**Hand-over note: visit to a regional grid operator**

They inspect power lines and substations with multirotor drones. They want a three-axis camera gimbal that hangs under the drone, keeps their FLIR Duo Pro R cameras level and points them on command. They buy by open tender: 500 a year, with priced spares for five years. Crews swap gimbals between aircraft.

- **Camera:** 325 g; 85 mm wide, 81 long, 69 high. Two 1/4-20 threads in its base, 21 mm apart. Mini USB (5 V) and micro HDMI sockets on one side; their spacing still has to be measured.
- **Airframe:** plate with four M2.5 screws on a 20 mm square. Regulated 12 V, 4 A at most; 9.6 W while moving, camera feed not counted.
- **Connections at the top:** power, CAN, serial, USB, HDMI, satellite receiver, radio receiver, auxiliary.
- **Movement:** pan ±330°, roll ±45°, tilt 135° down and 45° up, at 180°/s.
- **Mass:** 360 g without camera.
- **Height:** 160 mm below the plate with the lens level, because of the landing gear.
- **Knocks:** 20 N at the camera, pushed backwards, sideways or down. The suspension must hold a straight pull of 98 N at the pan pivot.
- **Swapping:** on and off by hand, no tools, no loose cables, impossible to fit the wrong way round.
- **Camera change:** ordinary keys, without opening the gimbal.
- **Weather:** dry, 0 to 40 °C.
- **Price:** the tender ceiling is about 1,800 dollars, which leaves us 650 for parts and assembly.

We have CNC lathes and mills and a sheet-metal shop. Regular suppliers do castings, mouldings, extrusions, printed parts, springs, grinding, plating, anodising and circuit boards.

# The design

## Placing three axes round one camera

Frame: +x is the rear, +y the side of the tilt motor, z up.

- **Tilt.** The camera's middle lies 7.2 mm above the tilt axis. That asks 0.325 × 9.81 × 0.0072 = 0.023 N m with the lens straight down, less what the tray underneath balances.
- **Roll.** The camera's middle lies 15 mm to one side of the roll axis, so that it balances the tilt motor on the other. I estimate 0.02 N m at most, still to be tested.
- **Pan.** The tilt axis stands 18 mm ahead of the pan axis, so that the camera balances the roll motor behind.
- **Length.** The roll drum stands 60 mm behind the tilt axis. With the lens 45° up, the rear upper edge of a full 81 mm box reaches (40.5 + 41.7) × 0.707 = 58.1 mm back, 1.9 mm clear. At 52.8 mm the box would touch the drum from about 24°.
- **Height.** At 45° of roll the camera's upper edge stands 70.1 mm above the roll axis. The pan drum starts at 73.5 mm, 3.4 mm clear. The total is 36.5 + 73.5 + 50 = 160 mm.

## Choices that mass and price settle

| Question | Chosen | Rejected | Why |
|---|---|---|---|
| Tilt support | one motor on one arm | yoke with a second arm | a second arm of the same 21 × 8 mm section, at least 76 mm long, adds about 34 g if solid |
| Drive | direct | geared servo | 0.023 N m needs no reduction, and gears bring backlash to the picture |
| Wires over the axes | twisting in hollow shafts | slip rings | ±330° is not endless, and HDMI would need some twenty ring ways |
| Main bodies | milled | die cast | six dies at an assumed 15,000 dollars add 180 dollars to each of the first 500, and the shaft seats still need machining |

The 650 dollars also argue for one joint, used three times.

## One joint, three times

Each drum is 44 mm across, with a 0.4 mm running gap between its halves. A frameless motor with a 35 × 4 mm stator sits inside, with a 0.3 mm air gap. It gives 0.045 N m rated and 0.098 peak.

- **Speed.** Pan carries the most inertia, roughly 0.0015 kg m². At peak torque it reaches 180°/s (3.14 rad/s) in 3.14 × 0.0015 / 0.098 = 0.048 s. The back voltage is 0.082 × 3.14 = 0.26 V of 12.
- **Bearings.** Two flanged 10 × 15 × 4 mm bearings stand 9 mm apart between centres. A 20 N side push at the camera, 76.3 mm from the near pan bearing, loads it with 20 × 85.3 / 9 = 190 N. Its static rating is about 0.4 kN.
- **Preload.** A wave spring sets 20 N between the outer rings. The nut clamps the inner rings against a spacer, so its force stays out of the balls.
- **Shaft.** The 7 mm bore takes the harness. A ring magnet on the shaft's end and a Hall chip beside it read the angle, because wires fill the centre.
- **Stops.** On roll and tilt, two pins meet a lug. A single lug cannot allow more than one turn, so pan has a floating ring whose tab is carried round to the lug. That gives about 667°.

The roll motor hangs on a stub 3.1 mm thick with a keel under it. A 20 N push down at the camera acts 92 mm away: 1.8 N m. At the screw holes the section modulus is 28 mm³, so the stress is 66 MPa, against a yield of about 275.

The arms are 21 mm wide and 8 mm thick, 9 at the root. Solid rails beside a 5.4 mm wire channel take their twist.

## A release that also carries video

Separate plugs would break the "no loose cables" rule, so 2 × 18 spring contacts cross the joint. They have 1.4 mm of stroke and are pressed 0.7 to 0.9 mm. Three contacts share 4 A: 1.33 A each, of 2 A allowed.

A ring turns 30° and locks behind a button that is pressed 1.5 mm. Its lugs stand at 0°, 130° and 240°, so the gimbal enters one way only. Two key pins enter 1.4 mm before the contacts' shroud and protect it. A rubber pad pushes the halves apart with 110 N and takes up the play.

Under the 98 N pull each lug carries (98 + 110) / 3 = 69 N. It rests on about 3.3 mm² of flat lobe: 21 MPa.

## Plugging in the camera

The plugs sit on a connector arm that slides. The ear screw is backed out 7 mm, which leaves 2.1 mm in its thread, and the arm slides out 7 mm to a stop. The plug tips stood 6.5 mm inside the camera's face, so they come clear. 26 mm of the guide rod stay engaged.

I set the plugs 13 mm apart until the camera is measured. Their board floats 0.4 mm each way. The camera screws stand 4.45 mm proud and can sink 4.8 mm, so they release the camera and stay captive.

## Materials and processes at 500 a year

| Pieces | Material | Process and what it asks |
|---|---|---|
| Port block, bayonet plate, arms, cradle, connector arm | 6061-T6 | milled; inside corners mostly 1.3 mm radius or more |
| Twist ring, retainer, motor housings, drum covers | 6061-T6 | turned, then milled; round forms on one axis |
| Channel, tray, post and head covers | 5052-H32, 1 mm | laser cut, bent where needed |
| Shafts | 7075-T6 | turned, seats ground |
| Spacers; shaft nuts | 6061-T6; brass C360 | turned |
| Guide rod | hardened shaft steel | cut to length, its flat ground |
| Stop ring | spring steel | laser cut |
| Lock button; its spring | stainless 303; 304 | turned; coiled |
| Release pad | EPDM | cut from sheet |
| Boards | FR4 | etched and reflowed |

The twist ring slides, greased, on the retainer and the bayonet plate, so those two are hard anodised. Motors, bearings, wave springs, magnets, connectors, the heater's fuse and standard screws are bought.

## Wires and boards

A four-wire bus (12 V, ground, CAN pair) links a drive board in each drum. Beside it run a coaxial bundle for video and a separate 12 V pair for the camera. A loop in the pan rotor holds the slack for the twist. Silicone sleeves cover the edges of the windows into the arms. The inertial chip sits on a heated corner of its board, which hangs on two narrow necks and so loses little heat. The corner is kept at 50 °C. It would overheat if that control failed, so a thermal fuse in the heater's supply lies on it and opens at 84 °C. The fuse is soldered by hand after the reflow, which would blow it, with cold tweezers on its leads.

## Assembly and service

1. Build each motor on its link: shaft, pins, magnet ring, bearings, stator, nut, encoder magnet, drive board.
2. Screw the roll motor to the pan arm and the tilt motor to the roll arm, threading the harness from the controller's end.
3. Fit the sensor board, camera screws, connector arm and plug board, then the covers.
4. Screw on the release with its controller, then close the pan drum.
5. Build the aircraft half of the release and lock it on with the ring.

Covers and boards come off with screws. Motors and bearings are bonded or pressed in, so each is sold as a complete joint, together with its arm or cradle.

## Check against the brief

| Target | Verdict |
|---|---|
| 360 g | **missed**: the links add up to 86 + 122 + 112 + 98 = 418 g, estimated, aircraft half included. The buyer has to say whether the extra 58 g, and what the changes below add, can be flown; if not, the bodies below the release must be magnesium, a third lighter than aluminium and a third less stiff. 3 × 58 = 174 g of them would save the 58 g; whether the rest covers the additions is to be worked out |
| Height 160 mm | met: 160 |
| Pan ±330° | met by the stops, about 667° apart; how long the harness bears the twist is to be tested |
| Roll ±45° | met with the lens level, 3.4 mm clear; **missed** with it tilted: at -30°, which lifts the plugs' side, a full 81 mm box tilted about 35° down would touch the pan drum. So on that side the controller takes 2° off the 45° for each degree of tilt, up or down, until 13° are left. The box's upper corner then stands at most 58.1 × cos 13° + 57.5 × sin 13° = 69.6 mm above the roll axis, 3.9 mm clear, and nowhere on the way there less than 3.2. The buyer has to accept that limit or allow more than 160 mm of height |
| Tilt 135° down | met with the roll level: the stop stands at 137°, and on the way there the box reaches at most 49 mm back, of 60, and 58.1 mm up, of 73.5 |
| Tilt 45° up | not shown yet: with the roll level, a full 81 mm box centred on the axis reaches 58.1 mm back, and the roll drum stands at 60. Where the threads lie along the camera is to be measured; if they put it off centre, the cradle's screw holes must move |
| 180°/s | to be tested: the torque sum allows it, but leaves out the harness's resistance to twisting |
| 325 g camera | met on tilt if the camera's weight is centred in its box: 0.023 N m of 0.045; to be tested on roll, where 0.02 is an estimate |
| 20 N knock | to be tested: 66 MPa in the stub's plain section, about 98 estimated at its notches |
| 98 N pull | **missed** at the upper pan bearing: lugs (21 MPa) and shaft thread (98 / 31 mm² = 3 MPa) hold, but that bearing takes up to 98 + 20 = 118 N axially, more than a quarter of its static rating. It must be replaced by one rated at least 4 × 118 = 472 N, in a wider seat; that seat, and the spring and spacer under it, are still to be worked out. The model below still lacks this and the other changes named in this table; the mass, the bearing, the roll limit and the driver's cooling hold up its release |
| 12 V, 4 A | to be tested: motors 2.7, camera 0.9 and the rest 0.4 A leave nothing to spare |
| 9.6 W moving | to be tested: about 1.8 W for three motors holding plus 4.8 W for electronics |
| Airframe screws, eight connections | met: four M2.5 threads on a 20 mm square, and one port on each of the block's eight sides |
| Release by hand, one way, no loose cables | met by the layout; how hard the ring turns against the pad's 110 N is to be tested |
| Camera thread and change | met: two 1/4-20 screws 21 mm apart; a 1/8 inch and a 2 mm key, no cover removed |
| Camera sockets | to be tested: 13 mm spacing and mini USB pin layout |
| Dry, 0 to 40 °C | **missed** on heat: the motor driver chip is estimated at 153 °C, limit 125. It needs a heat path into the aluminium housing that takes off more than 153 − 125 = 28 °C, to be worked out and tested |
| 500 a year | not shown: no process needs dies, but the machine hours for 500 sets of milled and turned pieces are to be worked out against what our shop has |
| Priced spares | not costed; motors are sold as whole joints. The five-year price list must be drawn up before we bid |
| 650 dollars | not costed; the common joint, milled bodies and flat covers serve it, but parts and assembly must be added up before the bid too |

Other weak spots, which stay open:
- The seams and ports are open, so rain gets in; it may only fly dry, as the brief has it.
- The axes swing freely without power. The buyer has to say whether crews can strap the camera down; if not, a lock must be added.
- Pan must feel for a stop at power-up, because its sensor reads one turn only. That turns the camera by up to 160°, and we must ask whether the landing gear leaves room.
- The camera moves about 1.2 mm under 20 N, and the first vibration is estimated near 28 Hz. If the aircraft shakes near that, the stub and arms must be stiffer.
- Some HDMI pairs run apart on the boards and must be rerouted side by side.
- Only the USB pair and the camera plug's auxiliary lines have surge clamps; the other data lines have none and must get them.

design.py (build123d, millimetres) builds the pieces and their assembly, and ends with product, the parts list, where each made piece names the folder of its shop programs. Its other words: bodies: what moves as one, the first standing still; joins: how the copies of a body hold; joints: a tree, each at 0 in the pose drawn; after: joints that move first; holds_by: the pair that keeps a setting, or hand, or load; stops: copies that meet at the end of a range; followers: pushed along until they touch; springs: their two ends; cables: drawn only; order: each copy with the way it comes from, and how far; show: about six seconds of the product at work; stands: false if it is held, hung or bolted down; mounted: what a wall, door or bench holds; comes_out: pulls right out; pushed: stays until it is moved on; part_of: the larger machine; carries: the load of its use; yearly: how many are made in a year; spec: the ratings, loads, sizes and flows of such a product; turn: leaves its place by turning; aside: pushed off its place meanwhile; drives: what moves each axis; tools: tool points with their payload. Part 1 of 3:

FILE: design.py
"""Three-axis camera gimbal for a drone: quick release, pan, roll and tilt motors, camera cradle."""

import math
from collections import namedtuple

from build123d import *


# ---- Axes: +x is the rear, +y the side of the tilt motor
PAN_DROP = 73.5  # pan drum's cover to the roll axis
ROLL_FACE = 42  # pan axis to the roll drum's cover, which stands 60 behind the tilt axis
TRAY_X = -1  # pan axis to the cradle's own x = 0
TILT_X = -17  # in the cradle
TILT_FACE = 28.7  # roll axis to the tilt drum's cover
TRAY_DROP = 36.5  # tilt axis to the tray's underside
AXIS_Z = TRAY_DROP
PAN_RANGE, ROLL_RANGE, TILT_RANGE = (-330, 330), (-45, 45), (-45, 135)  # as the lens tilts, the controller narrows the roll's -45 to -13
ROLL_STOPS, TILT_STOPS = (-50, 90), (-137, 47)  # about each drum's own axis

# ---- Shop sizes
WALL = 1.2
SHEET = 1
SHEET_GAP = 0.15
CORNER, DEEP_CORNER = 1.6, 2.1  # inside corners of pockets
LEDGE = 0.1
EDGE = 0.4
LEAD_IN = 0.3
PILOT_PLAY = 0.1
GLUE_PLAY = 0.04
PRESS = 0.03
CLEAR = {1.6: 1.8, 2: 2.2, 2.5: 2.7}
SUNK_HEAD = {1.6: (2.8, 0.7), 2: (3.8, 1.2)}  # rim and height: JCIS 10-70 type 3, ISO 7046
SINK = {1.6: 3, 2: 4.6}  # mouth of the 90 deg countersink; the M2 head lies 0.1 under the face
CAP_HEAD = {1.6: 3, 2: 3.8, 2.5: 4.5}  # ISO 4762
PAN_HEAD = {1.6: (3.2, 1.3), 2: (4, 1.6)}  # ISO 7045
BUTTON_HEAD = (4.7, 1.4)  # ISO 7380 M2.5
PITCH = {1.6: 0.35, 2: 0.4, 2.5: 0.45}
BLIND = {1.6: 4.4, 2: 6}  # depth of blind tapped holes
SMALL_BOSS = 1.9
PIN_D, PIN_REAMED, PIN_SLIDING = 2, 2.02, 2.03

# ---- Motor drum; its pieces share one z, which starts at the rotor cover's outer face
DRUM_D = 44
ROOM_D = DRUM_D - 2 * WALL
COVER_T, COVER_CHAMFER, COVER_SKIN, COVER_SPIGOT = 2.2, 2, 0.8, 3
COVER_DISH_D, COVER_LUG, COVER_BORE_D, COVER_BORE_Z = 39.2, 2.5, 3.5, 1.6
COVER_SCREW_R = 19.4
LUG_R = 2
ROTOR_WEB = (5.6, 6.7)
ROTOR_BOSS_D, FLANGE_SEAT_D, FLANGE_SEAT_Z = 23, 14.5, 4.4
SPOKE_Z, SPOKE_ANGLE, SPOKE_D, SPOKE_LANE = (3.4, 8.3), 42, 26, 8.4  # the web is thick between shaft and arm
COLLAR_D, COLLAR_Z = 13.4, 7.8
ROTOR_END, STATOR_START, STATOR_END = 15.9, 16.3, 33.2
STATOR_WEB = 17.4
HUB_D, HUB, HUB_TAIL_D, HUB_SHOULDER_D = 20, (9.1, 20.2), 17.2, 21.6
STOP_LUG_W, STOP_LUG_Z, STOP_LUG_BORE = 2.8, 7, 17
STOP_PIN_R, PAN_PIN_R, STOP_PIN_Z, STOP_PIN_L = 9.6, 11.3, 3.4, 5
STOP_RING_D, STOP_TAB_W, STOP_TAB_R = 16.4, 2, 12.4
WINDOW_D, WINDOW_X, WINDOW_SWEEP = 8, 19.1, 1.5  # cable way from the drum into its arm, 7.2 wide at its neck
POST_ANGLES, POST_R, RIB_R, WALL_BOSS_R = (60, 180, 300), 14, 2.2, 19.2
LEAD_ANGLE, LEAD_R, LEAD_HOLE_D = 271, 15.4, 6
STUB_W, STUB_T, STUB_TIP, STUB_CORNER, STUB_GROOVE = 18.4, 3.1, 30.5, 2, (5.2, 2.5)
KEEL_W, KEEL_H, KEEL_BLEND, KEEL_ROOT, KEEL_PLAY, KEEL_GAP = 8.2, 1.5, 1, 3.2, 0.05, 0.5  # under the stub; it is the tenon that squares the motor on its arm
STUB_SCREW, STUB_ROOM = (24.2, 6.8), 0.4
BRACE_D, BRACE_X = 39.2, 17.5  # inside of the thick wall behind the stub

# Frameless motor 3504, 12 slots and 14 poles
STACK_D, STACK, YOKE_D, TOOTH_W, SHOE_T, SLOT_MOUTH, SLOTS = 35, (10.3, 14.3), 22.8, 2.4, 0.8, 1.6, 12
COIL_R, COIL_W, COIL_END = (11.7, 16.2), 5.6, 1.4
RING_D, RING_BORE, RING_Z, AIR_GAP, POLES, POLE_W = 40.5, 38.6, (9.8, 14.8), 0.3, 14, 6.6
# Flanged ball bearing F6700ZZ
BEARING_BORE, BEARING_D, BEARING_W, BEARING_FLANGE_D, BEARING_FLANGE_T, INNER_RING_D = 10, 15, 4, 16.5, 0.8, 11.6
BEARING_SEAT_D, JOURNAL_D = 14.995, 9.99  # K6 and g5: the far bearing's outer ring is lightly pressed to its flange, the inner rings slide on
FLOATING_SEAT_D, FLANGE_GAP = 15.02, 0.3  # the near bearing's outer ring slides to where the wave spring sets it, and is bonded there
BEARINGS = (HUB[0] - FLANGE_GAP - BEARING_FLANGE_T, HUB[1] + BEARING_FLANGE_T)
SPACER_L, SPACER_BORE = BEARINGS[1] - BEARINGS[0] - 2 * BEARING_W, 10.1  # it carries the nut's force from one inner ring to the other
SEAT_STEP = BEARINGS[1] - BEARING_W
WAVE_D, WAVE_BORE, WAVE_FREE, WAVE_RATE = 14.7, 12.7, 7, 10  # between the outer rings: 20 N of preload, 19.5 to 20.5 over the spacer's tolerance
SHAFT_BORE, SHAFT_MOUTH, SHAFT_FLANGE_D, SHAFT_START, SHAFT_SEAT_D = 7, 0.5, 14, 3.6, 11
SHAFT_PITCH, SHAFT_THREAD_END, SHAFT_NOSE_D, SHAFT_END = 0.5, 23.6, 9, 26.6
NUT_FLATS, NUT_T, NUT_NOSE = 12, 2.4, 0.3
MAGNET_D, HALL_R = 14, 10.3  # the Hall chip sees 30 to 80 mT
DRIVE_Z, DRIVE_D, DRIVE_BORE, BOARD_T = 22.5, 40.6, 15, 1
LEAD_NOTCH_W, HARNESS_SLOT = 4, 2  # the slot lets the board off the threaded harness

# ---- Arms; x runs out from the drum, y across the arm
ARM_W, ARM_T, ROOT_T, ROOT_BLEND, ROOT_END = 21, 8, 9, 3, 26
CHANNEL_W, WIRE_W = ARM_W - 2 * WALL, 5.4  # at the screws, and between the two rails that take the arm's twist
BELL_END, BELL_BLEND = 26, 1.5  # up to here the channel is as wide as the lane in the drum
INNER_BEND, OUTER_BEND = 5.5, 11
ARM_SEAT_T = 2.9  # floor under the wires and the next motor's stub
ARM_SEAT = STATOR_END - STUB_T - ARM_SEAT_T  # next motor's cover to the arm's inner face
ARM_END, ARM_END_R = 21.3, DRUM_D / 2 + 0.15  # from the next axis
ROOT_SCREW, END_SCREW, CHANNEL_SCREW_Y = 24.3, 32.8, 7.1
COVER_MARGIN = 2.6  # the cover's wide ends reach so far past their screws
Crank = namedtuple("Crank", "knee slant reach drop cover_angle pins")
LUG_ANGLE = math.degrees(math.asin((STOP_LUG_W + PIN_D) / 2 / STOP_PIN_R))
ROLL_STUB, TILT_STUB, PAN_STOP = 90, 270, 60


def polar(r, angle):
    return r * math.cos(math.radians(angle)), r * math.sin(math.radians(angle))


def stop_pins(lug, stops):
    return [polar(STOP_PIN_R, lug - LUG_ANGLE - stops[1]), polar(STOP_PIN_R, lug + LUG_ANGLE - stops[0])]


PAN_CRANK = Crank(44.7, 57.5, ROLL_FACE + ARM_SEAT, PAN_DROP, 124, [polar(PAN_PIN_R, PAN_STOP)])
ROLL_CRANK = Crank(33.5, 35, TILT_FACE + ARM_SEAT, ROLL_FACE - TRAY_X - TILT_X, 34, stop_pins(ROLL_STUB, ROLL_STOPS))
TILT_COVER_ANGLE, TILT_PINS = 124, stop_pins(TILT_STUB, TILT_STOPS)

# ---- Cradle and connector arm; z starts at the tray's underside
TRAY_T, TRAY_FRONT, TRAY_REAR, TRAY_SIDE, TRAY_NOTCH = 8.5, -33, 13, -30, 0
TRAY_WING = (12, 19)  # y of the slanted edge at the rear and at the bracket
TRAY_CORNER, TRAY_INSIDE, TRAY_EDGE = 2.5, 2.7, 0.5
LEG = (TILT_FACE + COVER_T, TILT_FACE + COVER_T + ROOT_T)
LEG_FOOT, LEG_BEND = 25, 2
LAND_X, LAND_YS, LAND_H, LAND_CORNER = (-31.7, 0), [(-5.5, -1.3), (-28.7, -8.7)], 0.7, 1.2  # the camera rests on both, and its screws clamp the wide one
CAMERA_W, CAMERA_H, CAMERA_KG = 85, 69, 0.325
CAMERA_SCREWS = [(-26.5, -17.5), (-5.5, -17.5)]
CAMERA_THREAD_D, CAMERA_THREAD_L, CAMERA_HEAD_D, CAMERA_HEAD_H, CAMERA_KEY = 6.35, 6.35, 9.5, 1.5, 3.18  # 1/4-20 UNC x 1/4
CAMERA_HOLE_D, KEY_HOLE_D = 6.6, 5  # each screw is captive: it stands 4.45 in the camera and can sink 4.8, so it comes right out by itself
WING_SCREWS = [(TILT_X - CHANNEL_SCREW_Y, 14.5), (0.5, 13)]
TRAY_SCREWS = [(-29.6, -26.6), (-29.6, -3.4), (9.6, 9.4), (-2.2, -26.6)]
TRAY_SCREW_WALLS = [225, 135, 35, 270]
NECK_RAILS, NECK_LANE = (11.5, 16), 8  # y at which the front and the rear rail begin, and the room between them
JOINT_BLOCK = ((-1.2, 7.4), -22)
GUIDE_BLOCK = (6.8, 3.5)  # x and y up to which the rod's bearing reaches into the tray
SENSOR_SIZE, SENSOR_AT, SENSOR_Z, SENSOR_TAPPED = (31, 22), (-10, -0.5), 2.8, 7.4
SENSOR_SCREWS = [(-11, -6.5), (11, 6.5), (-11, 6.5)]
ISLAND, ISLAND_SLOT, ISLAND_NECK = (12.5, 9.5), 1, 3  # the heated corner of the sensor board hangs on two necks
FUSE_SIZE, FUSE_LEAD, FUSE_AT = (6, 4, 2), (5, 0.5, 2.4), (6.75, -8.5, 0)  # the heater's thermal fuse on that corner; length, thickness and pitch of its leads
POST_X, POST_Y, POST_TOP, POST_FOOT_CUT = (6.5, 15.5), (-69.5, -57.5), 63.5, 8.2
FOOT_T, LIP_W, LIP_H, LIP_START = TRAY_T, 2, 2.2, -31
HEAD_FRONT, HEAD_BOTTOM, HEAD_CORNER, HEAD_EDGE, HEAD_BLEND = -4.5, 31, 1.5, 0.5, 2
EAR_FRONT, EAR_T, EAR_CORNER = -2, 5.5, 2.5
EAR_SCREW_X, EAR_Z, EAR_BORE_D, EAR_BORE_DEPTH = 1.3, 4.2, 4.8, 2.6
EAR_SCREW_L, SLIDE = 12, 7  # the arm slides out so far to take its plugs clear of the camera
ROD_AT, ROD_D, ROD_L, ROD_SET, ROD_HOLE = (9.8, 5.5), 4, 45, 12, 12.6  # (x, z); 26 of the guide rod stay in the tray with the arm out, 45 under the plugs
ROD_REAMED, ROD_SLIDING = 4.02, 4.03
ROD_FLAT, ROD_LAND, ROD_FLAT_L = 1.1, 3, 9.2  # depth of its flat, and the round end beyond it, which meets the stop screw
STOP_SCREW_L, STOP_SCREW_PLAY, STOP_SCREW_TAPPED = 6, 0.1, 7.4
GUIDE_AT, GUIDE_L, GUIDE_SET, GUIDE_HOLE = (5.4, 3), 16, 3.6, 4.2  # (x, z); this pin only keeps the arm upright
POST_WALL, POST_CHANNEL_TOP = 1, 37
WAY_Z, GRIP_Z, SEAT_END = (POST_WALL, 2.6), 4.2, -43.6  # cable slot under the rod, open to both covers; behind the rod's seat it rises to take the grommet
POST_SCREWS = [((-63, 6.4), 225), ((-66.1, 27), 180)]  # (y, z) and the wall that carries each
FOOT_SCREW = (-47.5, 6.3)
HEAD_SCREWS = [((-1.1, 34.4), 225), ((12.1, 60.1), 45)]  # (x, z)
PLUG_BOARD_SIZE, PLUG_BOARD_AT, PLUG_BOARD_Y, PLUG_BOARD_SCREW = (16.6, 29), (5.5, 47.25), -61, 5.8
PLUG_FLOAT, SHOULDER, SHOULDER_HEAD, SHOULDER_THREAD = 0.4, (2.2, 1.1), (4.4, 1), 2.5  # the plug board floats on two shoulder screws and follows the camera's sockets
PLUG_REACH, PLUG_MIDDLE = 10, 3.1
PLUG_PITCH = 13  # sockets that take ordinary leads side by side stand 11.5 apart or more; to be confirmed on the FLIR Duo Pro R
USB_OFFSET, HDMI_OFFSET = PLUG_MIDDLE + PLUG_PITCH / 2, PLUG_MIDDLE - PLUG_PITCH / 2
USB_PLUG, HDMI_PLUG = (3, 6.8), (2.3, 5.9)  # mini USB and micro HDMI (type D) shells
SHELL_LEG, SHELL_LEG_L, SHELL_HOLE_D = 0.4, 1.6, 0.6  # four legs of each shell are soldered through the board

# ---- Quick release; z as in the pan drum
PAN_HOUSING_TOP, RETAINER_FOOT, RETAINER_SHOULDER, DECK = 29, 28.2, 30.3, (34.9, 36.1)
RETAINER_D, RETAINER_ROOM_D, RETAINER_SCREW_R, RETAINER_LOBE, RETAINER_CORNER = 43.9, 39.4, 19, 2.3, 1.3
NECK_D = ROOM_D - PILOT_PLAY
LUG_ANGLES, LUG_SPAN, GATE_SPAN, NOTCH_SPAN, TWIST = (0, 130, 240), 22, 28, 32, 30  # unevenly spaced, so that the gimbal goes on one way only
TWIST_D, TWIST_Z, TWIST_EDGE = 47.6, (25.7, 39.8), 0.5
TWIST_BORE, TWIST_LIP_D, THRUST_PLAY = 44.2, NECK_D + 0.2, 0.05
FLUTE_D = 46.4
FLUTES = [(189, 210), (150, 171), (241, 271), (89, 119), (-22, 22)]
DOT_D, DOT_ANGLE, DOT_Z, DOT_DEPTH = 1.6, 182, 38, 0.4
INDEX_Z = 43.5  # the port block's dot, under which the open ring's dot goes in
RING_STOP_ANGLE, RING_STOP_R = 73, 23.1  # a pin ends the ring's turn where the lock drops in
BUTTON_ANGLE, BUTTON_Z, BUTTON_BOSS_R, BUTTON_BOSS_AT, BUTTON_FLOOR = 30, 33, 3.1, 13.8, 12.5
BUTTON_D, BUTTON_BODY, LOCK_D, LOCK_END, LOCK_CHAMFER, STEM_D, STEM_END = 4.4, (16, 21.9), 3.4, 23.4, 0.4, 2, 25.4
BUTTON_BORE, SPRING_SEAT, BUTTON_PUSH, BUTTON_PLAY, LOCK_PLAY = 3.3, 21, 1.5, 0.1, 0.3
BUTTON_TRAVEL = BUTTON_BODY[0] - BUTTON_FLOOR
SPRING_D, SPRING_WIRE, SPRING_COILS, SPRING_FREE = 3.1, 0.4, 8, 10.9  # 3.4 N at rest, 5.6 N where the ring comes free
SPRING_FITTED = SPRING_SEAT - BUTTON_FLOOR
CONTROL_Z, CONTROL_D, CONTROL_SCREW_R, CONTROL_ANGLES = 33.1, 38.4, 15.5, (0, 120, 240)
CONTACT_WINDOW, CONTACT_PITCH, CONTACT_COLUMNS = (25.4, 5.1), 1.27, 18
SHROUD_SIZE, SHROUD_Z, PLUNGER_D = (24.6, 4.3), (34, 36.6), 0.5
PLUNGER_FREE_Z, PLUNGER_STROKE, PLUNGER_PRESSED = 34.4, 1.4, 0.8
TARGET_SIZE = (23, 2.8, PLUNGER_FREE_Z + PLUNGER_PRESSED - CONTROL_Z)
KEY_R, KEY_ANGLES, KEY_L, KEY_HOLE, KEY_BOSS_Z = 18.2, (105, 270), 8, 2.1, 40.6  # the keys enter 1.4 before the shroud does
BAYONET_Z, LOBE_TOP, BAYONET_ROOM_D, RAMP_SPAN, RAMP_H = 36.2, 37.8, 39, 19, 0.4
BAYONET_FLOOR = 38.2
PAD_D, PAD_BORE, PAD_T, PAD_RECESS, PAD_PLAY = 32, 28, 1.5, 1, 0.5  # 40 Shore A; the closed ring squeezes it 20 %, with 110 N
BLOCK_FLATS, BLOCK_CORNER, BLOCK_Z, BLOCK_SPLIT = 44, 3, (39.9, 50), 41.7
PORT_FLATS, PORT_T = 42, 0.8
BLOCK_SCREW_R, BLOCK_SCREW_ANGLES, BLOCK_POST_R, BLOCK_BORE_D, BLOCK_BORE_DEPTH = 11.5, (90, 210, 330), 2.9, 4.1, 2.2
MOUNT_SQUARE, MOUNT_BOSS_R, MOUNT_DEPTH = 20, 2.5, 3.9  # four M2.5 for the airframe
Port = namedtuple("Port", "angle mouth width height depth")
GH_MOUTH, TAB_R, TAB_MARGIN, TAB_PLAY = 21.35, 21.95, 0.45, 0.3  # each GH socket stands 0.65 inside its flat, on a tab of the port board that carries its whole lands
AUX = Port(225, GH_MOUTH, 14.5, 4.25, 4.05)  # JST GH, 9 ways
SATELLITE = Port(180, 22.6, 6, 3.7, 6)  # JST ZH, 3 ways, through-hole
RECEIVER = Port(270, 21.9, 8.6, 5.4, 8.5)  # 2 x 3 pins at 2.54
CAN = Port(315, GH_MOUTH, 8.25, 4.25, 4.05)  # JST GH, 4 ways
POWER = Port(0, 21.9, 8, 6.8, 7)  # CLIK-Mate 2.0, 2 ways
SERIAL = Port(45, GH_MOUTH, 10.75, 4.25, 4.05)  # JST GH, 6 ways
USB = Port(90, 21.8, 7.5, 2.9, 5)  # micro USB B
HDMI = Port(135, 21.9, 6.5, 2.9, 7.5)  # micro HDMI (type D)
PORTS, GH_PORTS = [AUX, SATELLITE, RECEIVER, CAN, POWER, SERIAL, USB, HDMI], [AUX, CAN, SERIAL]
PORT_PLAY, HEADER_PITCH, HEADER_PIN, HEADER_FREE = 0.2, 2.54, 0.64, 6
HEADER_BACK, HEADER_TAIL, HEADER_HOLE_D = 1.5, 3, 1
ZH_PITCH, ZH_BACK, ZH_PIN_D, ZH_TAIL, ZH_HOLE_D = 1.5, 4.6, 0.5, 2.7, 0.7

# ---- Wire-to-board connectors: x, y and the way their wires leave, on each board
BUS_SIZE, MOTOR_SIZE, FEED_SIZE, COAX_SIZE = (4.5, 6.6, 1.65), (4.5, 5.4, 1.65), (4.5, 4.2, 1.65), (3.6, 12.6, 1.6)
DRIVE_IN, DRIVE_OUT, DRIVE_MOTOR = (*polar(15.2, 144), 45), (12.3, 0, 270), (*polar(16.2, 239), 345)
CONTROL_PAN, CONTROL_BUS, CONTROL_FEED, CONTROL_COAX = (9.8, 6.2, 0), (0, -9.2, 90), (-11, 4.8, 0), (-1.2, 8.8, 270)
SENSOR_BUS, PLUG_FEED, PLUG_COAX = (-3.6, 6.2, 90), (-5.5, -3.2, 0), (1.6, -9.3, 270)
WIRE_Z, LEAD_D, LEAD_PITCH = 0.85, 0.7, 1.2
BUS_D, FEED_D, COAX_D, LANE = 1.5, 1.2, 1.3, 1.4  # four and two AWG 28 leads of 0.6, and twenty AWG 44 coaxial wires, side by side
SLEEVE_W, SLEEVE_WALL, SLEEVE_X = 6.6, 0.3, (20.2, 24.2)  # it covers the edges of the window
GROMMET_WALL, GROMMET_L = 1, 5

BASE = (Align.CENTER, Align.CENTER, Align.MIN)
CUT = Mode.SUBTRACT
UNDERSIDE = Plane((0, 0, 0), x_dir=(1, 0, 0), z_dir=(0, 0, -1))


# ---- Features that several pieces use


def level(z):
    return Plane.XY.offset(z)


def around(r, angles):
    return [polar(r, a) for a in angles]


def section(*points):
    """A closed (radius, z) outline to revolve."""
    with BuildSketch(Plane.XZ) as outline:
        Polygon(*points, align=None)
    return outline.sketch


def rounds(d, z0, z1, at=((0, 0),), mode=Mode.ADD, on=Plane.XY):
    """Bosses or plain holes between two heights of a plane."""
    with Locations(*[on.location * Pos(x, y, min(z0, z1)) for x, y in at]):
        Cylinder(d / 2, abs(z1 - z0), align=BASE, mode=mode)


def sunk_holes(size, at, on, depth):
    """Clearance holes for countersunk screws in the plane's face."""
    with Locations(*[on.location * Pos(x, y) for x, y in at]):
        CounterSinkHole(CLEAR[size] / 2, SINK[size] / 2, depth, 90)


def raise_up(sketch, on, amount, mode=Mode.ADD):
    extrude(on * sketch, amount, dir=on.z_dir, mode=mode)


def span(xs, ys, r=0):
    with BuildSketch() as plan:
        with Locations((sum(xs) / 2, sum(ys) / 2)):
            Rectangle(abs(xs[1] - xs[0]), abs(ys[1] - ys[0]))
        if r:
            fillet(plan.vertices(), r)
    return plan.sketch


def disc(d, at=(0, 0)):
    with BuildSketch() as plan:
        with Locations(at):
            Circle(d / 2)
    return plan.sketch


def slot(start, end, width):
    with BuildSketch() as plan:
        SlotCenterPoint(((start[0] + end[0]) / 2, (start[1] + end[1]) / 2), end, width)
    return plan.sketch


def lobe(at, r, toward, length=12):
    """A boss with a round end at its screw, which runs into the wall."""
    with BuildSketch() as plan:
        with Locations(Pos(*at) * Rot(Z=toward) * Pos(length / 2, 0)):
            SlotCenterToCenter(length, 2 * r)
    return plan.sketch


def wall_lobes(radius, angles, r):
    return [lobe(polar(radius, a), r, a) for a in angles]


def sector(d0, d1, start, end):
    with BuildSketch() as plan:
        Circle(d1 / 2)
        Circle(d0 / 2, mode=CUT)
        Polygon((0, 0), polar(d1, start), polar(d1, (start + end) / 2), polar(d1, end), align=None, mode=Mode.INTERSECT)
    return plan.sketch


def octagon(flats, r):
    with BuildSketch() as plan:
        RegularPolygon(flats / 2, 8, major_radius=False, rotation=22.5)
        fillet(plan.vertices(), r)
    return plan.sketch


def pocket(outline, islands=(), r=CORNER, ledge=0):
    """An outline less its bosses, with the round corners that a cutter leaves; a deeper floor steps in by ledge."""
    with BuildSketch() as plan:
        add(outline)
        for island in islands:
            add(island, mode=CUT)
        offset(amount=-r - ledge)
        offset(amount=r)
    return plan.sketch


def inset(outline, amount):
    with BuildSketch() as plan:
        add(outline)
        offset(amount=-amount)
    return plan.sketch


def lead_in(d, z, way, size=LEAD_IN):
    """Chamfers the mouth of a bore on the z axis; the bore goes on toward way."""
    revolve(section((0, z), (d / 2 + size, z), (d / 2, z + way * size), (0, z + way * size)), Axis.Z, mode=CUT)


def pin_holes(d, at, on, depth):
    """Holes in the plane's face, with a lead-in."""
    with Locations(*[on.location * Pos(x, y) for x, y in at]):
        CounterSinkHole(d / 2, d / 2 + LEAD_IN, depth, 90)


# ---- Rotor drums and arms

ROOT_FLOOR, ROOT_TOP = COVER_T + WALL, COVER_T + ROOT_T
ROOT_SCREWS = [(ROOT_SCREW, side * CHANNEL_SCREW_Y) for side in (1, -1)]


def cover_angles(first):
    return (first, first + 180)


def tongue(width, end, blend, corner=0, d=DRUM_D):
    """A drum with a tongue that blends into it."""
    with BuildSketch() as plan:
        Circle(d / 2)
        add(span((0, end), (-width / 2, width / 2), corner))
        fillet([v for v in plan.vertices() if 0 < v.X < d / 2], blend)
    return plan.sketch


def channel_plan(end):
    return pocket(span((DRUM_D / 4, end), (-CHANNEL_W / 2, CHANNEL_W / 2)), [disc(DRUM_D)], DEEP_CORNER)


def cover_seat(start, screw, end):
    """Wide round a pair of screws, and as narrow as the wire channel beyond."""
    return span((start, screw + COVER_MARGIN), (-CHANNEL_W / 2, CHANNEL_W / 2)) + span((start, end), (-WIRE_W / 2, WIRE_W / 2))


def root_seat(end, slide=0):
    """slide is the room in which the cover moves outward, until its far end is free."""
    return pocket(cover_seat(DRUM_D / 4, ROOT_SCREW + slide, end), [disc(DRUM_D)], DEEP_CORNER)


def end_seat(end):
    return pocket(cover_seat(0, END_SCREW, end))


def root_channel_plan(end):
    rails = [span((BELL_END, end + ARM_W), (side * WIRE_W / 2, side * ARM_W), BELL_BLEND) for side in (1, -1)]
    return pocket(span((DRUM_D / 4, end), (-SPOKE_LANE / 2, SPOKE_LANE / 2)), [disc(DRUM_D), *rails], DEEP_CORNER - 0.05)


def rotor_drum(cover_angle, pins, root_end):
    """The turning half of a motor, with the root of its arm."""
    angles = cover_angles(cover_angle)
    lugs, pads = wall_lobes(COVER_SCREW_R, angles, LUG_R), wall_lobes(COVER_SCREW_R, [cover_angle + 90 * k for k in range(4)], LUG_R)
    rails = sector(FLANGE_SEAT_D, DRUM_D + 2, -SPOKE_ANGLE, SPOKE_ANGLE) - span((0, DRUM_D), (-SPOKE_LANE / 2, SPOKE_LANE / 2))
    hub = [rails, disc(ROTOR_BOSS_D), *[disc(2 * RIB_R, at) for at in pins]]
    with BuildPart() as drum:
        rounds(DRUM_D, COVER_T, ROTOR_END)
        raise_up(tongue(ARM_W, root_end, ROOT_BLEND), level(COVER_T), ROOT_T)
        rounds(ROOM_D, COVER_T, COVER_SPIGOT, mode=CUT)
        for floor, islands, ledge in ((SPOKE_Z[0], lugs, LEDGE), (ROTOR_WEB[0], lugs + hub, 2 * LEDGE)):
            raise_up(pocket(disc(ROOM_D), islands, ledge=ledge), level(COVER_SPIGOT), floor - COVER_SPIGOT, CUT)
        rounds(RING_D, RING_Z[0], ROTOR_END, mode=CUT)
        for floor, islands, ledge in ((SPOKE_Z[1], pads, LEDGE), (ROTOR_WEB[1], pads + [sector(SPOKE_D, DRUM_D + 2, -SPOKE_ANGLE, SPOKE_ANGLE)], 2 * LEDGE)):
            raise_up(pocket(disc(RING_D), islands, DEEP_CORNER, ledge), level(floor), RING_Z[0] - floor, CUT)
        rounds(COLLAR_D, ROTOR_WEB[1], COLLAR_Z)
        rounds(FLANGE_SEAT_D, SPOKE_Z[0], FLANGE_SEAT_Z, mode=CUT)
        rounds(SHAFT_SEAT_D, FLANGE_SEAT_Z, COLLAR_Z, mode=CUT)
        lead_in(SHAFT_SEAT_D, FLANGE_SEAT_Z, 1)
        lead_in(RING_D, ROTOR_END, -1)
        rounds(PIN_D, STOP_PIN_Z, ROTOR_WEB[1], pins, CUT)
        rounds(1.6, COVER_SPIGOT, COVER_SPIGOT + BLIND[1.6], around(COVER_SCREW_R, angles), CUT)
    return drum.part


def cut_root_channel(drum, seat, end):
    """The wire channel in an arm's root, its window into the drum, and the holes for its cover."""
    raise_up(seat, drum.offset(ROOT_TOP - SHEET), SHEET, CUT)
    raise_up(root_channel_plan(end), drum.offset(ROOT_FLOOR), ROOT_T - WALL, CUT)
    raise_up(slot((WINDOW_X, -WINDOW_SWEEP), (WINDOW_X, WINDOW_SWEEP), WINDOW_D), drum.offset(ROOT_FLOOR), ROTOR_WEB[0] - ROOT_FLOOR, CUT)
    rounds(1.6, COVER_T, ROOT_TOP, ROOT_SCREWS, CUT, drum)


def crank_line(arm, root, run, start=ROOT_END, past=0):
    """(x, z) corners of the line that lies root and run outside an arm's inner face."""
    sin, cos = math.sin(math.radians(arm.slant)), math.cos(math.radians(arm.slant))
    knee = (arm.knee + (run - root * cos) / sin, COVER_T + root)
    elbow = (arm.reach + run, COVER_T + (run - (arm.reach + run - arm.knee) * sin) / cos)
    return [(start, knee[1]), knee, elbow, (elbow[0], ARM_END - arm.drop - past)]


def crank_band(inner, inner_r, outer, outer_r):
    with BuildSketch(Plane.XZ) as band:
        with BuildLine():
            FilletPolyline(*inner, radius=inner_r)
            FilletPolyline(*outer, radius=outer_r)
            Line(inner[0], outer[0])
            Line(inner[-1], outer[-1])
        make_face()
    return band.sketch


def arm_end(arm, depth=0):
    """The plane on an arm's last run; its origin lies on the next axis, and its x runs up the arm."""
    return Plane((arm.reach + depth, 0, -arm.drop), x_dir=(0, 0, 1), z_dir=(1, 0, 0))


def arm_slant(arm):
    """The plane of the channel's floor in the slanted run, and the length of that floor."""
    _, knee, elbow, _ = crank_line(arm, WALL, ARM_SEAT_T)
    along = polar(1, -arm.slant)
    return Plane((knee[0], 0, knee[1]), x_dir=(along[0], 0, along[1]), z_dir=(-along[1], 0, along[0])), math.dist(knee, elbow)


END_SCREWS = [(END_SCREW, side * CHANNEL_SCREW_Y) for side in (1, -1)]
STUB_SCREWS = [(STUB_SCREW[0], side * STUB_SCREW[1]) for side in (1, -1)]
MORTISE_FLOOR = ARM_SEAT_T - KEEL_H - KEEL_GAP


def mortise():
    return tongue(KEEL_W + 2 * KEEL_PLAY, STUB_TIP + CORNER + STUB_ROOM, KEEL_ROOT, CORNER, 2 * ARM_END_R)


def cranked_arm(arm):
    across, far = (-WIRE_W / 2, WIRE_W / 2), arm.drop + ROOT_TOP + 5
    stub_room = span((0, STUB_TIP + STUB_ROOM), (-CHANNEL_W / 2, CHANNEL_W / 2))
    bosses = [lobe((x, y), SMALL_BOSS, math.copysign(90, y)) for x, y in END_SCREWS]
    slant, length = arm_slant(arm)
    with BuildPart() as link:
        extrude(crank_band(crank_line(arm, 0, 0), INNER_BEND, crank_line(arm, ROOT_T, ARM_T), OUTER_BEND), ARM_W / 2, both=True)
        sides = link.faces().filter_by(Axis.Y).edges()
        chamfer([e for e in sides if e.center().X > ROOT_END + 0.1 and e.center().Z > ARM_END - arm.drop + 0.1], EDGE)
        add(rotor_drum(arm.cover_angle, arm.pins, ROOT_END))
        cut_root_channel(Plane.XY, root_seat(arm.reach + ARM_T, SHEET), arm.reach + ARM_T)
        raise_up(span((0, length), across), slant, ROOT_T + WALL, CUT)
        raise_up(end_seat(far), arm_end(arm, ARM_T - SHEET), SHEET, CUT)
        raise_up(pocket(stub_room + span((0, far), across), bosses), arm_end(arm, ARM_SEAT_T), ARM_T, CUT)
        raise_up(mortise(), arm_end(arm, MORTISE_FLOOR), ARM_T, CUT)
        rounds(2 * ARM_END_R, 0, ARM_T, mode=CUT, on=arm_end(arm))
        rounds(2.5, 0, ARM_SEAT_T, STUB_SCREWS, CUT, arm_end(arm))
        rounds(1.6, -BLIND[1.6], 0, END_SCREWS, CUT, arm_end(arm, ARM_T - SHEET))
    return link.part


def root_tab():
    return inset(root_seat(DRUM_D), SHEET_GAP) & span((0, ROOT_SCREW + COVER_MARGIN), (-ARM_W, ARM_W))


def end_tab():
    heads = [span((0, x + BUTTON_HEAD[0] / 2 + SHEET_GAP), (y - math.copysign(BUTTON_HEAD[0] / 2 + SHEET_GAP, y), math.copysign(ARM_W, y)), BUTTON_HEAD[0] / 2) for x, y in STUB_SCREWS]
    return (inset(end_seat(DRUM_D), SHEET_GAP) & span((ARM_END, END_SCREW + COVER_MARGIN), (-ARM_W, ARM_W))) - heads


def channel_cover(arm):
    lines = [crank_line(arm, ROOT_T - t, ARM_T - t) for t in (SHEET, 0)]
    with BuildPart() as cover:
        extrude(crank_band(lines[0], OUTER_BEND - SHEET, lines[1], OUTER_BEND), WIRE_W / 2 - SHEET_GAP, both=True)
        raise_up(root_tab(), level(ROOT_TOP - SHEET), SHEET)
        raise_up(end_tab(), arm_end(arm, ARM_T - SHEET), SHEET)
        rounds(2 * ARM_END_R, 0, ARM_T, mode=CUT, on=arm_end(arm))
        sunk_holes(1.6, ROOT_SCREWS, level(ROOT_TOP), SHEET)
        sunk_holes(1.6, END_SCREWS, arm_end(arm, ARM_T), SHEET)
    return cover.part


def make_pan_arm():
    return cranked_arm(PAN_CRANK)


def make_roll_arm():
    return cranked_arm(ROLL_CRANK)


def make_pan_arm_cover():
    return channel_cover(PAN_CRANK)


def make_roll_arm_cover():
    return channel_cover(ROLL_CRANK)


COVER_PROFILE = [(0, 0), (DRUM_D / 2 - COVER_CHAMFER, 0), (DRUM_D / 2, COVER_CHAMFER), (DRUM_D / 2, COVER_T), (NECK_D / 2, COVER_T),
                 (NECK_D / 2, COVER_SPIGOT - LEAD_IN), (NECK_D / 2 - LEAD_IN, COVER_SPIGOT), (0, COVER_SPIGOT)]


def drum_cover(angles):
    with BuildPart() as cover:
        revolve(section(*COVER_PROFILE), Axis.Z)
        raise_up(pocket(disc(COVER_DISH_D), wall_lobes(COVER_SCREW_R, angles, COVER_LUG)), level(COVER_SKIN), COVER_SPIGOT, CUT)
        rounds(COVER_BORE_D, 0, COVER_BORE_Z, around(COVER_SCREW_R, angles), CUT)
        rounds(CLEAR[1.6], 0, COVER_SPIGOT, around(COVER_SCREW_R, angles), CUT)
    return cover.part


def make_rotor_cover():
    return drum_cover(cover_angles(0))


def make_stator_cover():
    return drum_cover(POST_ANGLES)


# ---- Stator housings and what is inside the drums

HUB_SEAT_D = HUB_D - GLUE_PLAY
HUB_OUTSIDE = [(HUB_SEAT_D / 2 - LEAD_IN, STOP_LUG_Z), (HUB_SEAT_D / 2, STOP_LUG_Z + LEAD_IN), (HUB_SEAT_D / 2, STACK[1]), (HUB_SHOULDER_D / 2, STACK[1]),
               (HUB_SHOULDER_D / 2, STATOR_START), (DRUM_D / 2, STATOR_START)]
STATOR_BOSS_Z = STATOR_END - (COVER_SPIGOT - COVER_T)


def brace(play=0):
    return sector(BRACE_D - 2 * play, DRUM_D + 2, -POST_ANGLES[0], POST_ANGLES[0]) + span((BRACE_X - play, DRUM_D), (-DRUM_D / 3, DRUM_D / 3))


def ribs(radius, braces):
    """Three bosses that stand out from the housing's wall as far as a screw circle."""
    with BuildSketch() as plan:
        Circle(DRUM_D / 2 - WALL / 2)
        with BuildSketch(mode=CUT):
            Circle(ROOM_D / 2 + 0.02)
            for boss in wall_lobes(radius, POST_ANGLES, RIB_R) + braces:
                add(boss, mode=CUT)
            offset(amount=-DEEP_CORNER)
            offset(amount=DEEP_CORNER)
    return plan.sketch


def housing(top, boss_top, lug_angle, braces):
    """The still half of a motor: bearing hub with its stop lug, and the room for the drive board."""
    with BuildPart() as part:
        revolve(section((BEARING_SEAT_D / 2, HUB[0]), (STOP_LUG_BORE / 2, HUB[0]), (STOP_LUG_BORE / 2, STOP_LUG_Z), *HUB_OUTSIDE, (DRUM_D / 2, top), (BEARING_SEAT_D / 2, top)), Axis.Z)
        raise_up(disc(2 * HUB_D) - Rot(Z=lug_angle) * span((0, HUB_D), (-STOP_LUG_W / 2, STOP_LUG_W / 2)), level(STOP_LUG_Z), HUB[0] - STOP_LUG_Z, CUT)
        rounds(ROOM_D, HUB[1], top, mode=CUT)
        raise_up(disc(ROOM_D) - disc(HUB_TAIL_D), level(STATOR_WEB), HUB[1] - STATOR_WEB, CUT)
        raise_up(ribs(POST_R, braces), level(STATOR_WEB), DRIVE_Z - STATOR_WEB)
        raise_up(ribs(WALL_BOSS_R, braces), level(DRIVE_Z), boss_top - DRIVE_Z)
        rounds(FLOATING_SEAT_D, HUB[0], SEAT_STEP, mode=CUT)
        lead_in(FLOATING_SEAT_D, HUB[0], 1)
        lead_in(BEARING_SEAT_D, HUB[1], -1)
        rounds(LEAD_HOLE_D, STATOR_START, STATOR_WEB, [polar(LEAD_R, LEAD_ANGLE)], CUT)
        rounds(2, STATOR_START, DRIVE_Z, around(POST_R, POST_ANGLES), CUT)
    return part.part


def stub_plan():
    return tongue(STUB_W, STUB_TIP, DEEP_CORNER, STUB_CORNER)


def keel_plan():
    return tongue(KEEL_W, STUB_TIP, KEEL_ROOT, d=DRUM_D - LEDGE)


STUB_Z = STATOR_END - STUB_T
KEEL_Z = STUB_Z - KEEL_H


def keel():
    inside, outside = DRUM_D / 2 - WALL / 2, DRUM_D / 2
    with BuildPart() as rib:
        with BuildSketch(Plane.XZ) as profile:
            Polygon((inside, KEEL_Z - 2), (outside, KEEL_Z - 2), (outside, KEEL_Z), (DRUM_D, KEEL_Z), (DRUM_D, STUB_Z), (inside, STUB_Z), align=None)
            fillet(profile.vertices().sort_by_distance((outside, KEEL_Z, 0))[0], KEEL_BLEND)
        revolve(axis=Axis.Z)
        raise_up(keel_plan(), level(HUB[1]), STATOR_END, Mode.INTERSECT)
    return rib.part


def make_stator_housing():
    with BuildPart() as part:
        add(housing(STATOR_END, STATOR_BOSS_Z, 0, [brace()]))
        raise_up(stub_plan() - disc(DRUM_D - WALL), level(STATOR_END - STUB_T), STUB_T)
        add(keel())
        raise_up(span((DRUM_D / 3, DRUM_D), (-STUB_GROOVE[0] / 2, STUB_GROOVE[0] / 2)), level(STATOR_END), -STUB_GROOVE[1], CUT)
        rounds(CLEAR[2.5], STUB_Z, STATOR_END, STUB_SCREWS, CUT)
        rounds(1.6, STATOR_BOSS_Z - BLIND[1.6], STATOR_BOSS_Z, around(COVER_SCREW_R, POST_ANGLES), CUT)
    return part.part


def make_pan_housing():
    with BuildPart() as part:
        add(housing(PAN_HOUSING_TOP, RETAINER_FOOT, PAN_STOP, []))
        rounds(2, RETAINER_FOOT - BLIND[2], RETAINER_FOOT, around(RETAINER_SCREW_R, POST_ANGLES), CUT)
    return part.part


SEAT_R = (SHAFT_SEAT_D + PRESS) / 2
SHAFT_OUTSIDE = [(SHAFT_NOSE_D / 2 - 0.2, SHAFT_END), (SHAFT_NOSE_D / 2, SHAFT_END - 0.2), (SHAFT_NOSE_D / 2, SHAFT_THREAD_END), (JOURNAL_D / 2 - SHAFT_PITCH / 2, SHAFT_THREAD_END),
                 (JOURNAL_D / 2, SHAFT_THREAD_END - SHAFT_PITCH / 2), (JOURNAL_D / 2, BEARINGS[0]), (SEAT_R - 0.15, BEARINGS[0]), (SEAT_R, BEARINGS[0] - 0.4),
                 (SEAT_R, FLANGE_SEAT_Z), (SHAFT_FLANGE_D / 2, FLANGE_SEAT_Z), (SHAFT_FLANGE_D / 2, SHAFT_START)]


def make_shaft():
    with BuildPart() as shaft:
        revolve(section(*SHAFT_OUTSIDE, (SHAFT_BORE / 2, SHAFT_START), (SHAFT_BORE / 2, SHAFT_END)), Axis.Z)
        lead_in(SHAFT_BORE, SHAFT_START, 1, SHAFT_MOUTH)
        lead_in(SHAFT_BORE, SHAFT_END, -1, SHAFT_MOUTH)
    return shaft.part


def make_bearing_spacer():
    with BuildPart() as spacer:
        rounds(INNER_RING_D, 0, SPACER_L)
        rounds(SPACER_BORE, 0, SPACER_L, mode=CUT)
        lead_in(SPACER_BORE, 0, 1)
    return spacer.part


def make_wave_spring():  # drawn as a plain ring of its fitted length
    with BuildPart() as spring:
        extrude(disc(WAVE_D) - disc(WAVE_BORE), SPACER_L)
    return spring.part


def make_shaft_nut():
    with BuildPart() as nut:
        with BuildSketch(level(NUT_NOSE)):
            RegularPolygon(NUT_FLATS / 2, 6, major_radius=False)
        extrude(amount=NUT_T - NUT_NOSE)
        rounds(INNER_RING_D, 0, NUT_NOSE)
        rounds(BEARING_BORE, 0, NUT_T, mode=CUT)
    return nut.part


def stop_ring_plan():
    with BuildSketch() as plan:
        Circle(STOP_RING_D / 2)
        add(span((0, STOP_TAB_R), (-STOP_TAB_W / 2, STOP_TAB_W / 2)))
        Circle(COLLAR_D / 2 + 0.15, mode=CUT)
    return plan.sketch


def make_stop_ring():  # cut from hardened and tempered strip
    with BuildPart() as ring:
        extrude(stop_ring_plan(), SHEET)
    return ring.part


def make_stator_core():
    with BuildPart() as core:
        with BuildSketch(level(STACK[0])):
            Circle(STACK_D / 2)
            Circle(STACK_D / 2 - SHOE_T, mode=CUT)
            with PolarLocations(STACK_D / 2, SLOTS, 180 / SLOTS):
                Rectangle(4 * SHOE_T, SLOT_MOUTH, mode=CUT)
            with PolarLocations((STACK_D + YOKE_D - SHOE_T) / 4, SLOTS):
                Rectangle((STACK_D - YOKE_D) / 2, TOOTH_W)
            Circle(YOKE_D / 2)
            Circle(HUB_D / 2, mode=CUT)
        extrude(amount=STACK[1] - STACK[0])
    return core.part

def make_stator_winding():
    height = STACK[1] - STACK[0]
    with BuildPart() as winding:
        with BuildSketch(*[Plane((*polar(COIL_R[0], a), sum(STACK) / 2), x_dir=(0, 0, 1), z_dir=(*polar(1, a), 0)) for a in range(0, 360, 360 // SLOTS)]):
            RectangleRounded(height + 2 * COIL_END, COIL_W, COIL_END)
            Rectangle(height, TOOTH_W, mode=CUT)
        extrude(amount=COIL_R[1] - COIL_R[0])
        revolve(section(*[(COIL_R[0] + r, STACK[1] + z) for r, z in ((0.6, 0.3), (1.4, 0.3), (1.4, 1.1), (0.6, 1.1))]), Axis.Z)
    return winding.part


def make_magnet_ring():
    with BuildPart() as rotor:
        with BuildSketch(level(RING_Z[0])):
            Circle(RING_D / 2 - GLUE_PLAY / 2)
            Circle(RING_BORE / 2, mode=CUT)
            with PolarLocations(RING_BORE / 2 - 1, POLES):
                Rectangle(2.4, POLE_W)
            Circle(STACK_D / 2 + AIR_GAP, mode=CUT)
        extrude(amount=RING_Z[1] - RING_Z[0])
    return rotor.part


def make_bearing_inner():
    with BuildPart() as ring:
        rounds(INNER_RING_D, 0, BEARING_W)
        rounds(BEARING_BORE, 0, BEARING_W, mode=CUT)
        chamfer(ring.edges().filter_by(GeomType.CIRCLE).group_by(SortBy.RADIUS)[0], 0.15)
    return ring.part


def make_bearing_outer():
    shield, race, outside = INNER_RING_D / 2 + 0.05, BEARING_D / 2 - 0.7, BEARING_D / 2
    with BuildPart() as ring:
        revolve(section((shield, 0.2), (race, 0.2), (race, 0), (BEARING_FLANGE_D / 2, 0), (BEARING_FLANGE_D / 2, BEARING_FLANGE_T), (outside, BEARING_FLANGE_T),
                        (outside, BEARING_W - 0.15), (outside - 0.15, BEARING_W), (race, BEARING_W), (race, BEARING_W - 0.2), (shield, BEARING_W - 0.2)), Axis.Z)
    return ring.part


def make_encoder_magnet():
    with BuildPart() as magnet:
        rounds(MAGNET_D, SHAFT_THREAD_END, SHAFT_END)
        rounds(SHAFT_NOSE_D + GLUE_PLAY, SHAFT_THREAD_END, SHAFT_END, mode=CUT)
    return magnet.part


# ---- Cradle and connector arm

TILT_DRUM = Plane((TILT_X, TILT_FACE, TRAY_DROP), x_dir=(0, 0, -1), z_dir=(0, 1, 0))
BRACKET_X = (TILT_X - ARM_W / 2, TILT_X + ARM_W / 2)
SENSOR_POSTS = [(SENSOR_AT[0] + x, SENSOR_AT[1] + y) for x, y in SENSOR_SCREWS]
TRAY_ROOF = TRAY_T - WALL
ROD_TIP = TRAY_SIDE + ROD_L - ROD_SET
STOP_SCREW = (ROD_AT[0] - ROD_D / 2 + ROD_FLAT - STOP_SCREW_PLAY - 0.8, ROD_TIP - ROD_LAND - SLIDE - 0.8)  # a long M1.6 screw of the cover, which passes the rod's flat


def side_plane(y):
    """Its sketch has (x, z); it faces -y."""
    return Plane.XZ.offset(-y)


def tray_plan(end):
    with BuildSketch() as plan:
        Polygon((TRAY_FRONT, TRAY_SIDE), (TRAY_REAR, TRAY_SIDE), (TRAY_REAR, TRAY_WING[0]), (BRACKET_X[1], TRAY_WING[1]), (BRACKET_X[1], end),
                (BRACKET_X[0], end), (BRACKET_X[0], TRAY_NOTCH), (TRAY_FRONT, TRAY_NOTCH), align=None)
        fillet([v for v in plan.vertices() if v.Y < end and TRAY_FRONT < v.X < TRAY_REAR], TRAY_INSIDE)
        fillet([v for v in plan.vertices() if v.X < TRAY_FRONT + 0.1 or v.X > TRAY_REAR - 0.1 and v.Y > 0], TRAY_CORNER)
    return plan.sketch


def tray_recess():
    way_out = span((JOINT_BLOCK[0][1], TRAY_REAR - WALL), (TRAY_SIDE - 5, TRAY_SIDE + 5))
    return pocket(inset(tray_plan(LEG[1] + 6), WALL) + way_out)


def make_cradle():
    bosses = [lobe(at, SMALL_BOSS, wall) for at, wall in zip([*TRAY_SCREWS, WING_SCREWS[1], STOP_SCREW], [*TRAY_SCREW_WALLS, 70, 0])]
    bosses.append(span(JOINT_BLOCK[0], (TRAY_SIDE - 9, JOINT_BLOCK[1]), SMALL_BOSS))
    bosses += [span((TILT_X + side * NECK_LANE / 2, TILT_X + side * DRUM_D), (y, 2 * LEG[1]), SMALL_BOSS) for side, y in zip((-1, 1), NECK_RAILS)]
    guide = span((GUIDE_BLOCK[0], TRAY_REAR + 9), (TRAY_SIDE - 9, GUIDE_BLOCK[1]), 1)
    with BuildPart() as cradle:
        extrude(tray_plan(LEG_FOOT), TRAY_T)
        chamfer([e for e in cradle.edges().group_by(Axis.Z)[-1] if e.center().Y < LEG_FOOT - 0.1], TRAY_EDGE)
        with BuildSketch(Plane.YZ.offset(BRACKET_X[0])) as leg:
            Polygon((LEG_FOOT, 0), (LEG[1], 0), (LEG[1], TRAY_T + 3), (LEG[0], TRAY_T + 3), (LEG[0], TRAY_T), (LEG_FOOT, TRAY_T), align=None)
            fillet([v for v in leg.vertices() if v.X > LEG_FOOT + 0.1 and v.Y < TRAY_T + 0.1], LEG_BEND)
        extrude(amount=ARM_W)
        add(TILT_DRUM.location * rotor_drum(TILT_COVER_ANGLE, TILT_PINS, ROOT_END))
        for ys in LAND_YS:
            raise_up(span(LAND_X, ys, LAND_CORNER), level(TRAY_T), LAND_H)
        cut_root_channel(TILT_DRUM, channel_plan(TRAY_DROP + 5), TRAY_DROP + 5)
        raise_up(tray_recess(), Plane.XY, SHEET, CUT)
        raise_up(pocket(tray_recess() & span(BRACKET_X, (LEG[1] - LEG_BEND - CORNER, 2 * LEG[1]))), Plane.XY, LEG_BEND, CUT)  # room for the cover's bend
        for floor, islands in ((WAY_Z[1], bosses), (TRAY_ROOF, [*bosses, guide])):
            raise_up(pocket(tray_recess(), islands, CORNER - 0.05), Plane.XY, floor, CUT)
        rounds(2 * SMALL_BOSS, SENSOR_Z + BOARD_T, TRAY_ROOF, SENSOR_POSTS)
        rounds(1.6, SENSOR_Z + BOARD_T, SENSOR_TAPPED, SENSOR_POSTS, CUT)
        rounds(1.6, SHEET, SHEET + BLIND[1.6], TRAY_SCREWS, CUT)
        rounds(1.6, SHEET, TRAY_T, WING_SCREWS, CUT)
        rounds(1.6, SHEET, STOP_SCREW_TAPPED, [STOP_SCREW], CUT)
        rounds(CAMERA_HOLE_D, TRAY_ROOF, TRAY_T + LAND_H, CAMERA_SCREWS, CUT)
        rounds(2.5, TRAY_SIDE - JOINT_BLOCK[1], 0, [(EAR_SCREW_X, EAR_Z)], CUT, side_plane(TRAY_SIDE))
        pin_holes(PIN_SLIDING, [GUIDE_AT], side_plane(TRAY_SIDE), JOINT_BLOCK[1] - TRAY_SIDE + CORNER)
        pin_holes(ROD_SLIDING, [ROD_AT], side_plane(TRAY_SIDE), GUIDE_BLOCK[1] - TRAY_SIDE + CORNER)
    return cradle.part


def tray_cover_plan(end):
    plate = inset(tray_recess(), SHEET_GAP) & span((TRAY_FRONT, TRAY_REAR), (TRAY_SIDE + SHEET_GAP, end))
    return plate - [disc(KEY_HOLE_D, at) for at in CAMERA_SCREWS]


def upstand_plan():
    return inset(channel_plan(DRUM_D), SHEET_GAP) & span((0, TRAY_DROP - LEG_BEND), (-ARM_W, ARM_W))


TRAY_COVER_HOLES = [(x, -y) for x, y in (*TRAY_SCREWS, *WING_SCREWS, STOP_SCREW)]


def make_tray_cover():
    bend = (LEG[1] - LEG_BEND, LEG_BEND)
    with BuildPart() as cover:
        extrude(tray_cover_plan(bend[0]), SHEET)
        with BuildSketch(Plane.YZ.offset(TILT_X)):
            with Locations(bend):
                add(sector(2 * (LEG_BEND - SHEET), 2 * LEG_BEND, 270, 360))
        extrude(amount=CHANNEL_W / 2 - SHEET_GAP, both=True)
        raise_up(upstand_plan(), TILT_DRUM.offset(ROOT_TOP - SHEET), SHEET)
        sunk_holes(1.6, ROOT_SCREWS, TILT_DRUM.offset(ROOT_TOP), SHEET)
        sunk_holes(1.6, TRAY_COVER_HOLES, UNDERSIDE, SHEET)
    return cover.part


def post_plan(foot, top, start=TRAY_SIDE):
    """The connector arm's L as (y, z)."""
    with BuildSketch() as plan:
        Polygon((start, 0), (start, foot), (POST_Y[1], foot), (POST_Y[1], top), (POST_Y[0], top), (POST_Y[0], POST_FOOT_CUT), (POST_Y[0] + POST_FOOT_CUT, 0), align=None)
        fillet(plan.vertices().sort_by_distance((POST_Y[1], foot, 0))[0], TRAY_INSIDE)
    return plan.sketch


def post_recess():
    way_out, tab = span((FOOT_SCREW[0], TRAY_SIDE + 5), (POST_WALL, FOOT_T - POST_WALL)), span((FOOT_SCREW[0] - COVER_MARGIN, FOOT_SCREW[0] + COVER_MARGIN), (POST_WALL, FOOT_T))
    return pocket(inset(post_plan(FOOT_T, POST_CHANNEL_TOP + POST_WALL), POST_WALL) + way_out + tab)


def rod_seat():
    """The solid end of the foot that holds the guide rod, as (y, z)."""
    return span((SEAT_END, TRAY_SIDE + 9), (WAY_Z[1], FOOT_T), 0.8)


def cable_way():
    """The slot under the rod's seat, and the wider one behind it, as (y, z)."""
    return pocket(span((FOOT_SCREW[0] - 2 * COVER_MARGIN, TRAY_SIDE + 5), (WAY_Z[0], GRIP_Z)), [rod_seat()], 0.77)


def head_recess():
    return span((HEAD_FRONT + WALL, POST_X[1] - WALL), (HEAD_BOTTOM + WALL, POST_TOP - WALL), CORNER)


def head_face():
    """The outer face of head and post as (x, z)."""
    with BuildSketch() as plan:
        Polygon((POST_X[0], -1), (POST_X[1], -1), (POST_X[1], POST_TOP), (HEAD_FRONT, POST_TOP), (HEAD_FRONT, HEAD_BOTTOM), (POST_X[0], HEAD_BOTTOM), align=None)
        fillet([v for v in plan.vertices() if v.Y > POST_TOP - 0.1 or v.X < HEAD_FRONT + 0.1], HEAD_CORNER)
        fillet(plan.vertices().sort_by_distance((POST_X[0], HEAD_BOTTOM, 0))[0], HEAD_BLEND)
    return plan.sketch


POST_COVER_HOLES = [FOOT_SCREW] + [at for at, _ in POST_SCREWS]
PLUG_BOARD_POSTS = [(PLUG_BOARD_AT[0] + side * PLUG_BOARD_SCREW, PLUG_BOARD_AT[1] + PLUG_MIDDLE) for side in (-1, 1)]
PLUG_PLACES = [(PLUG_BOARD_AT[0], PLUG_BOARD_AT[1] + offset) for offset in (USB_OFFSET, HDMI_OFFSET)]
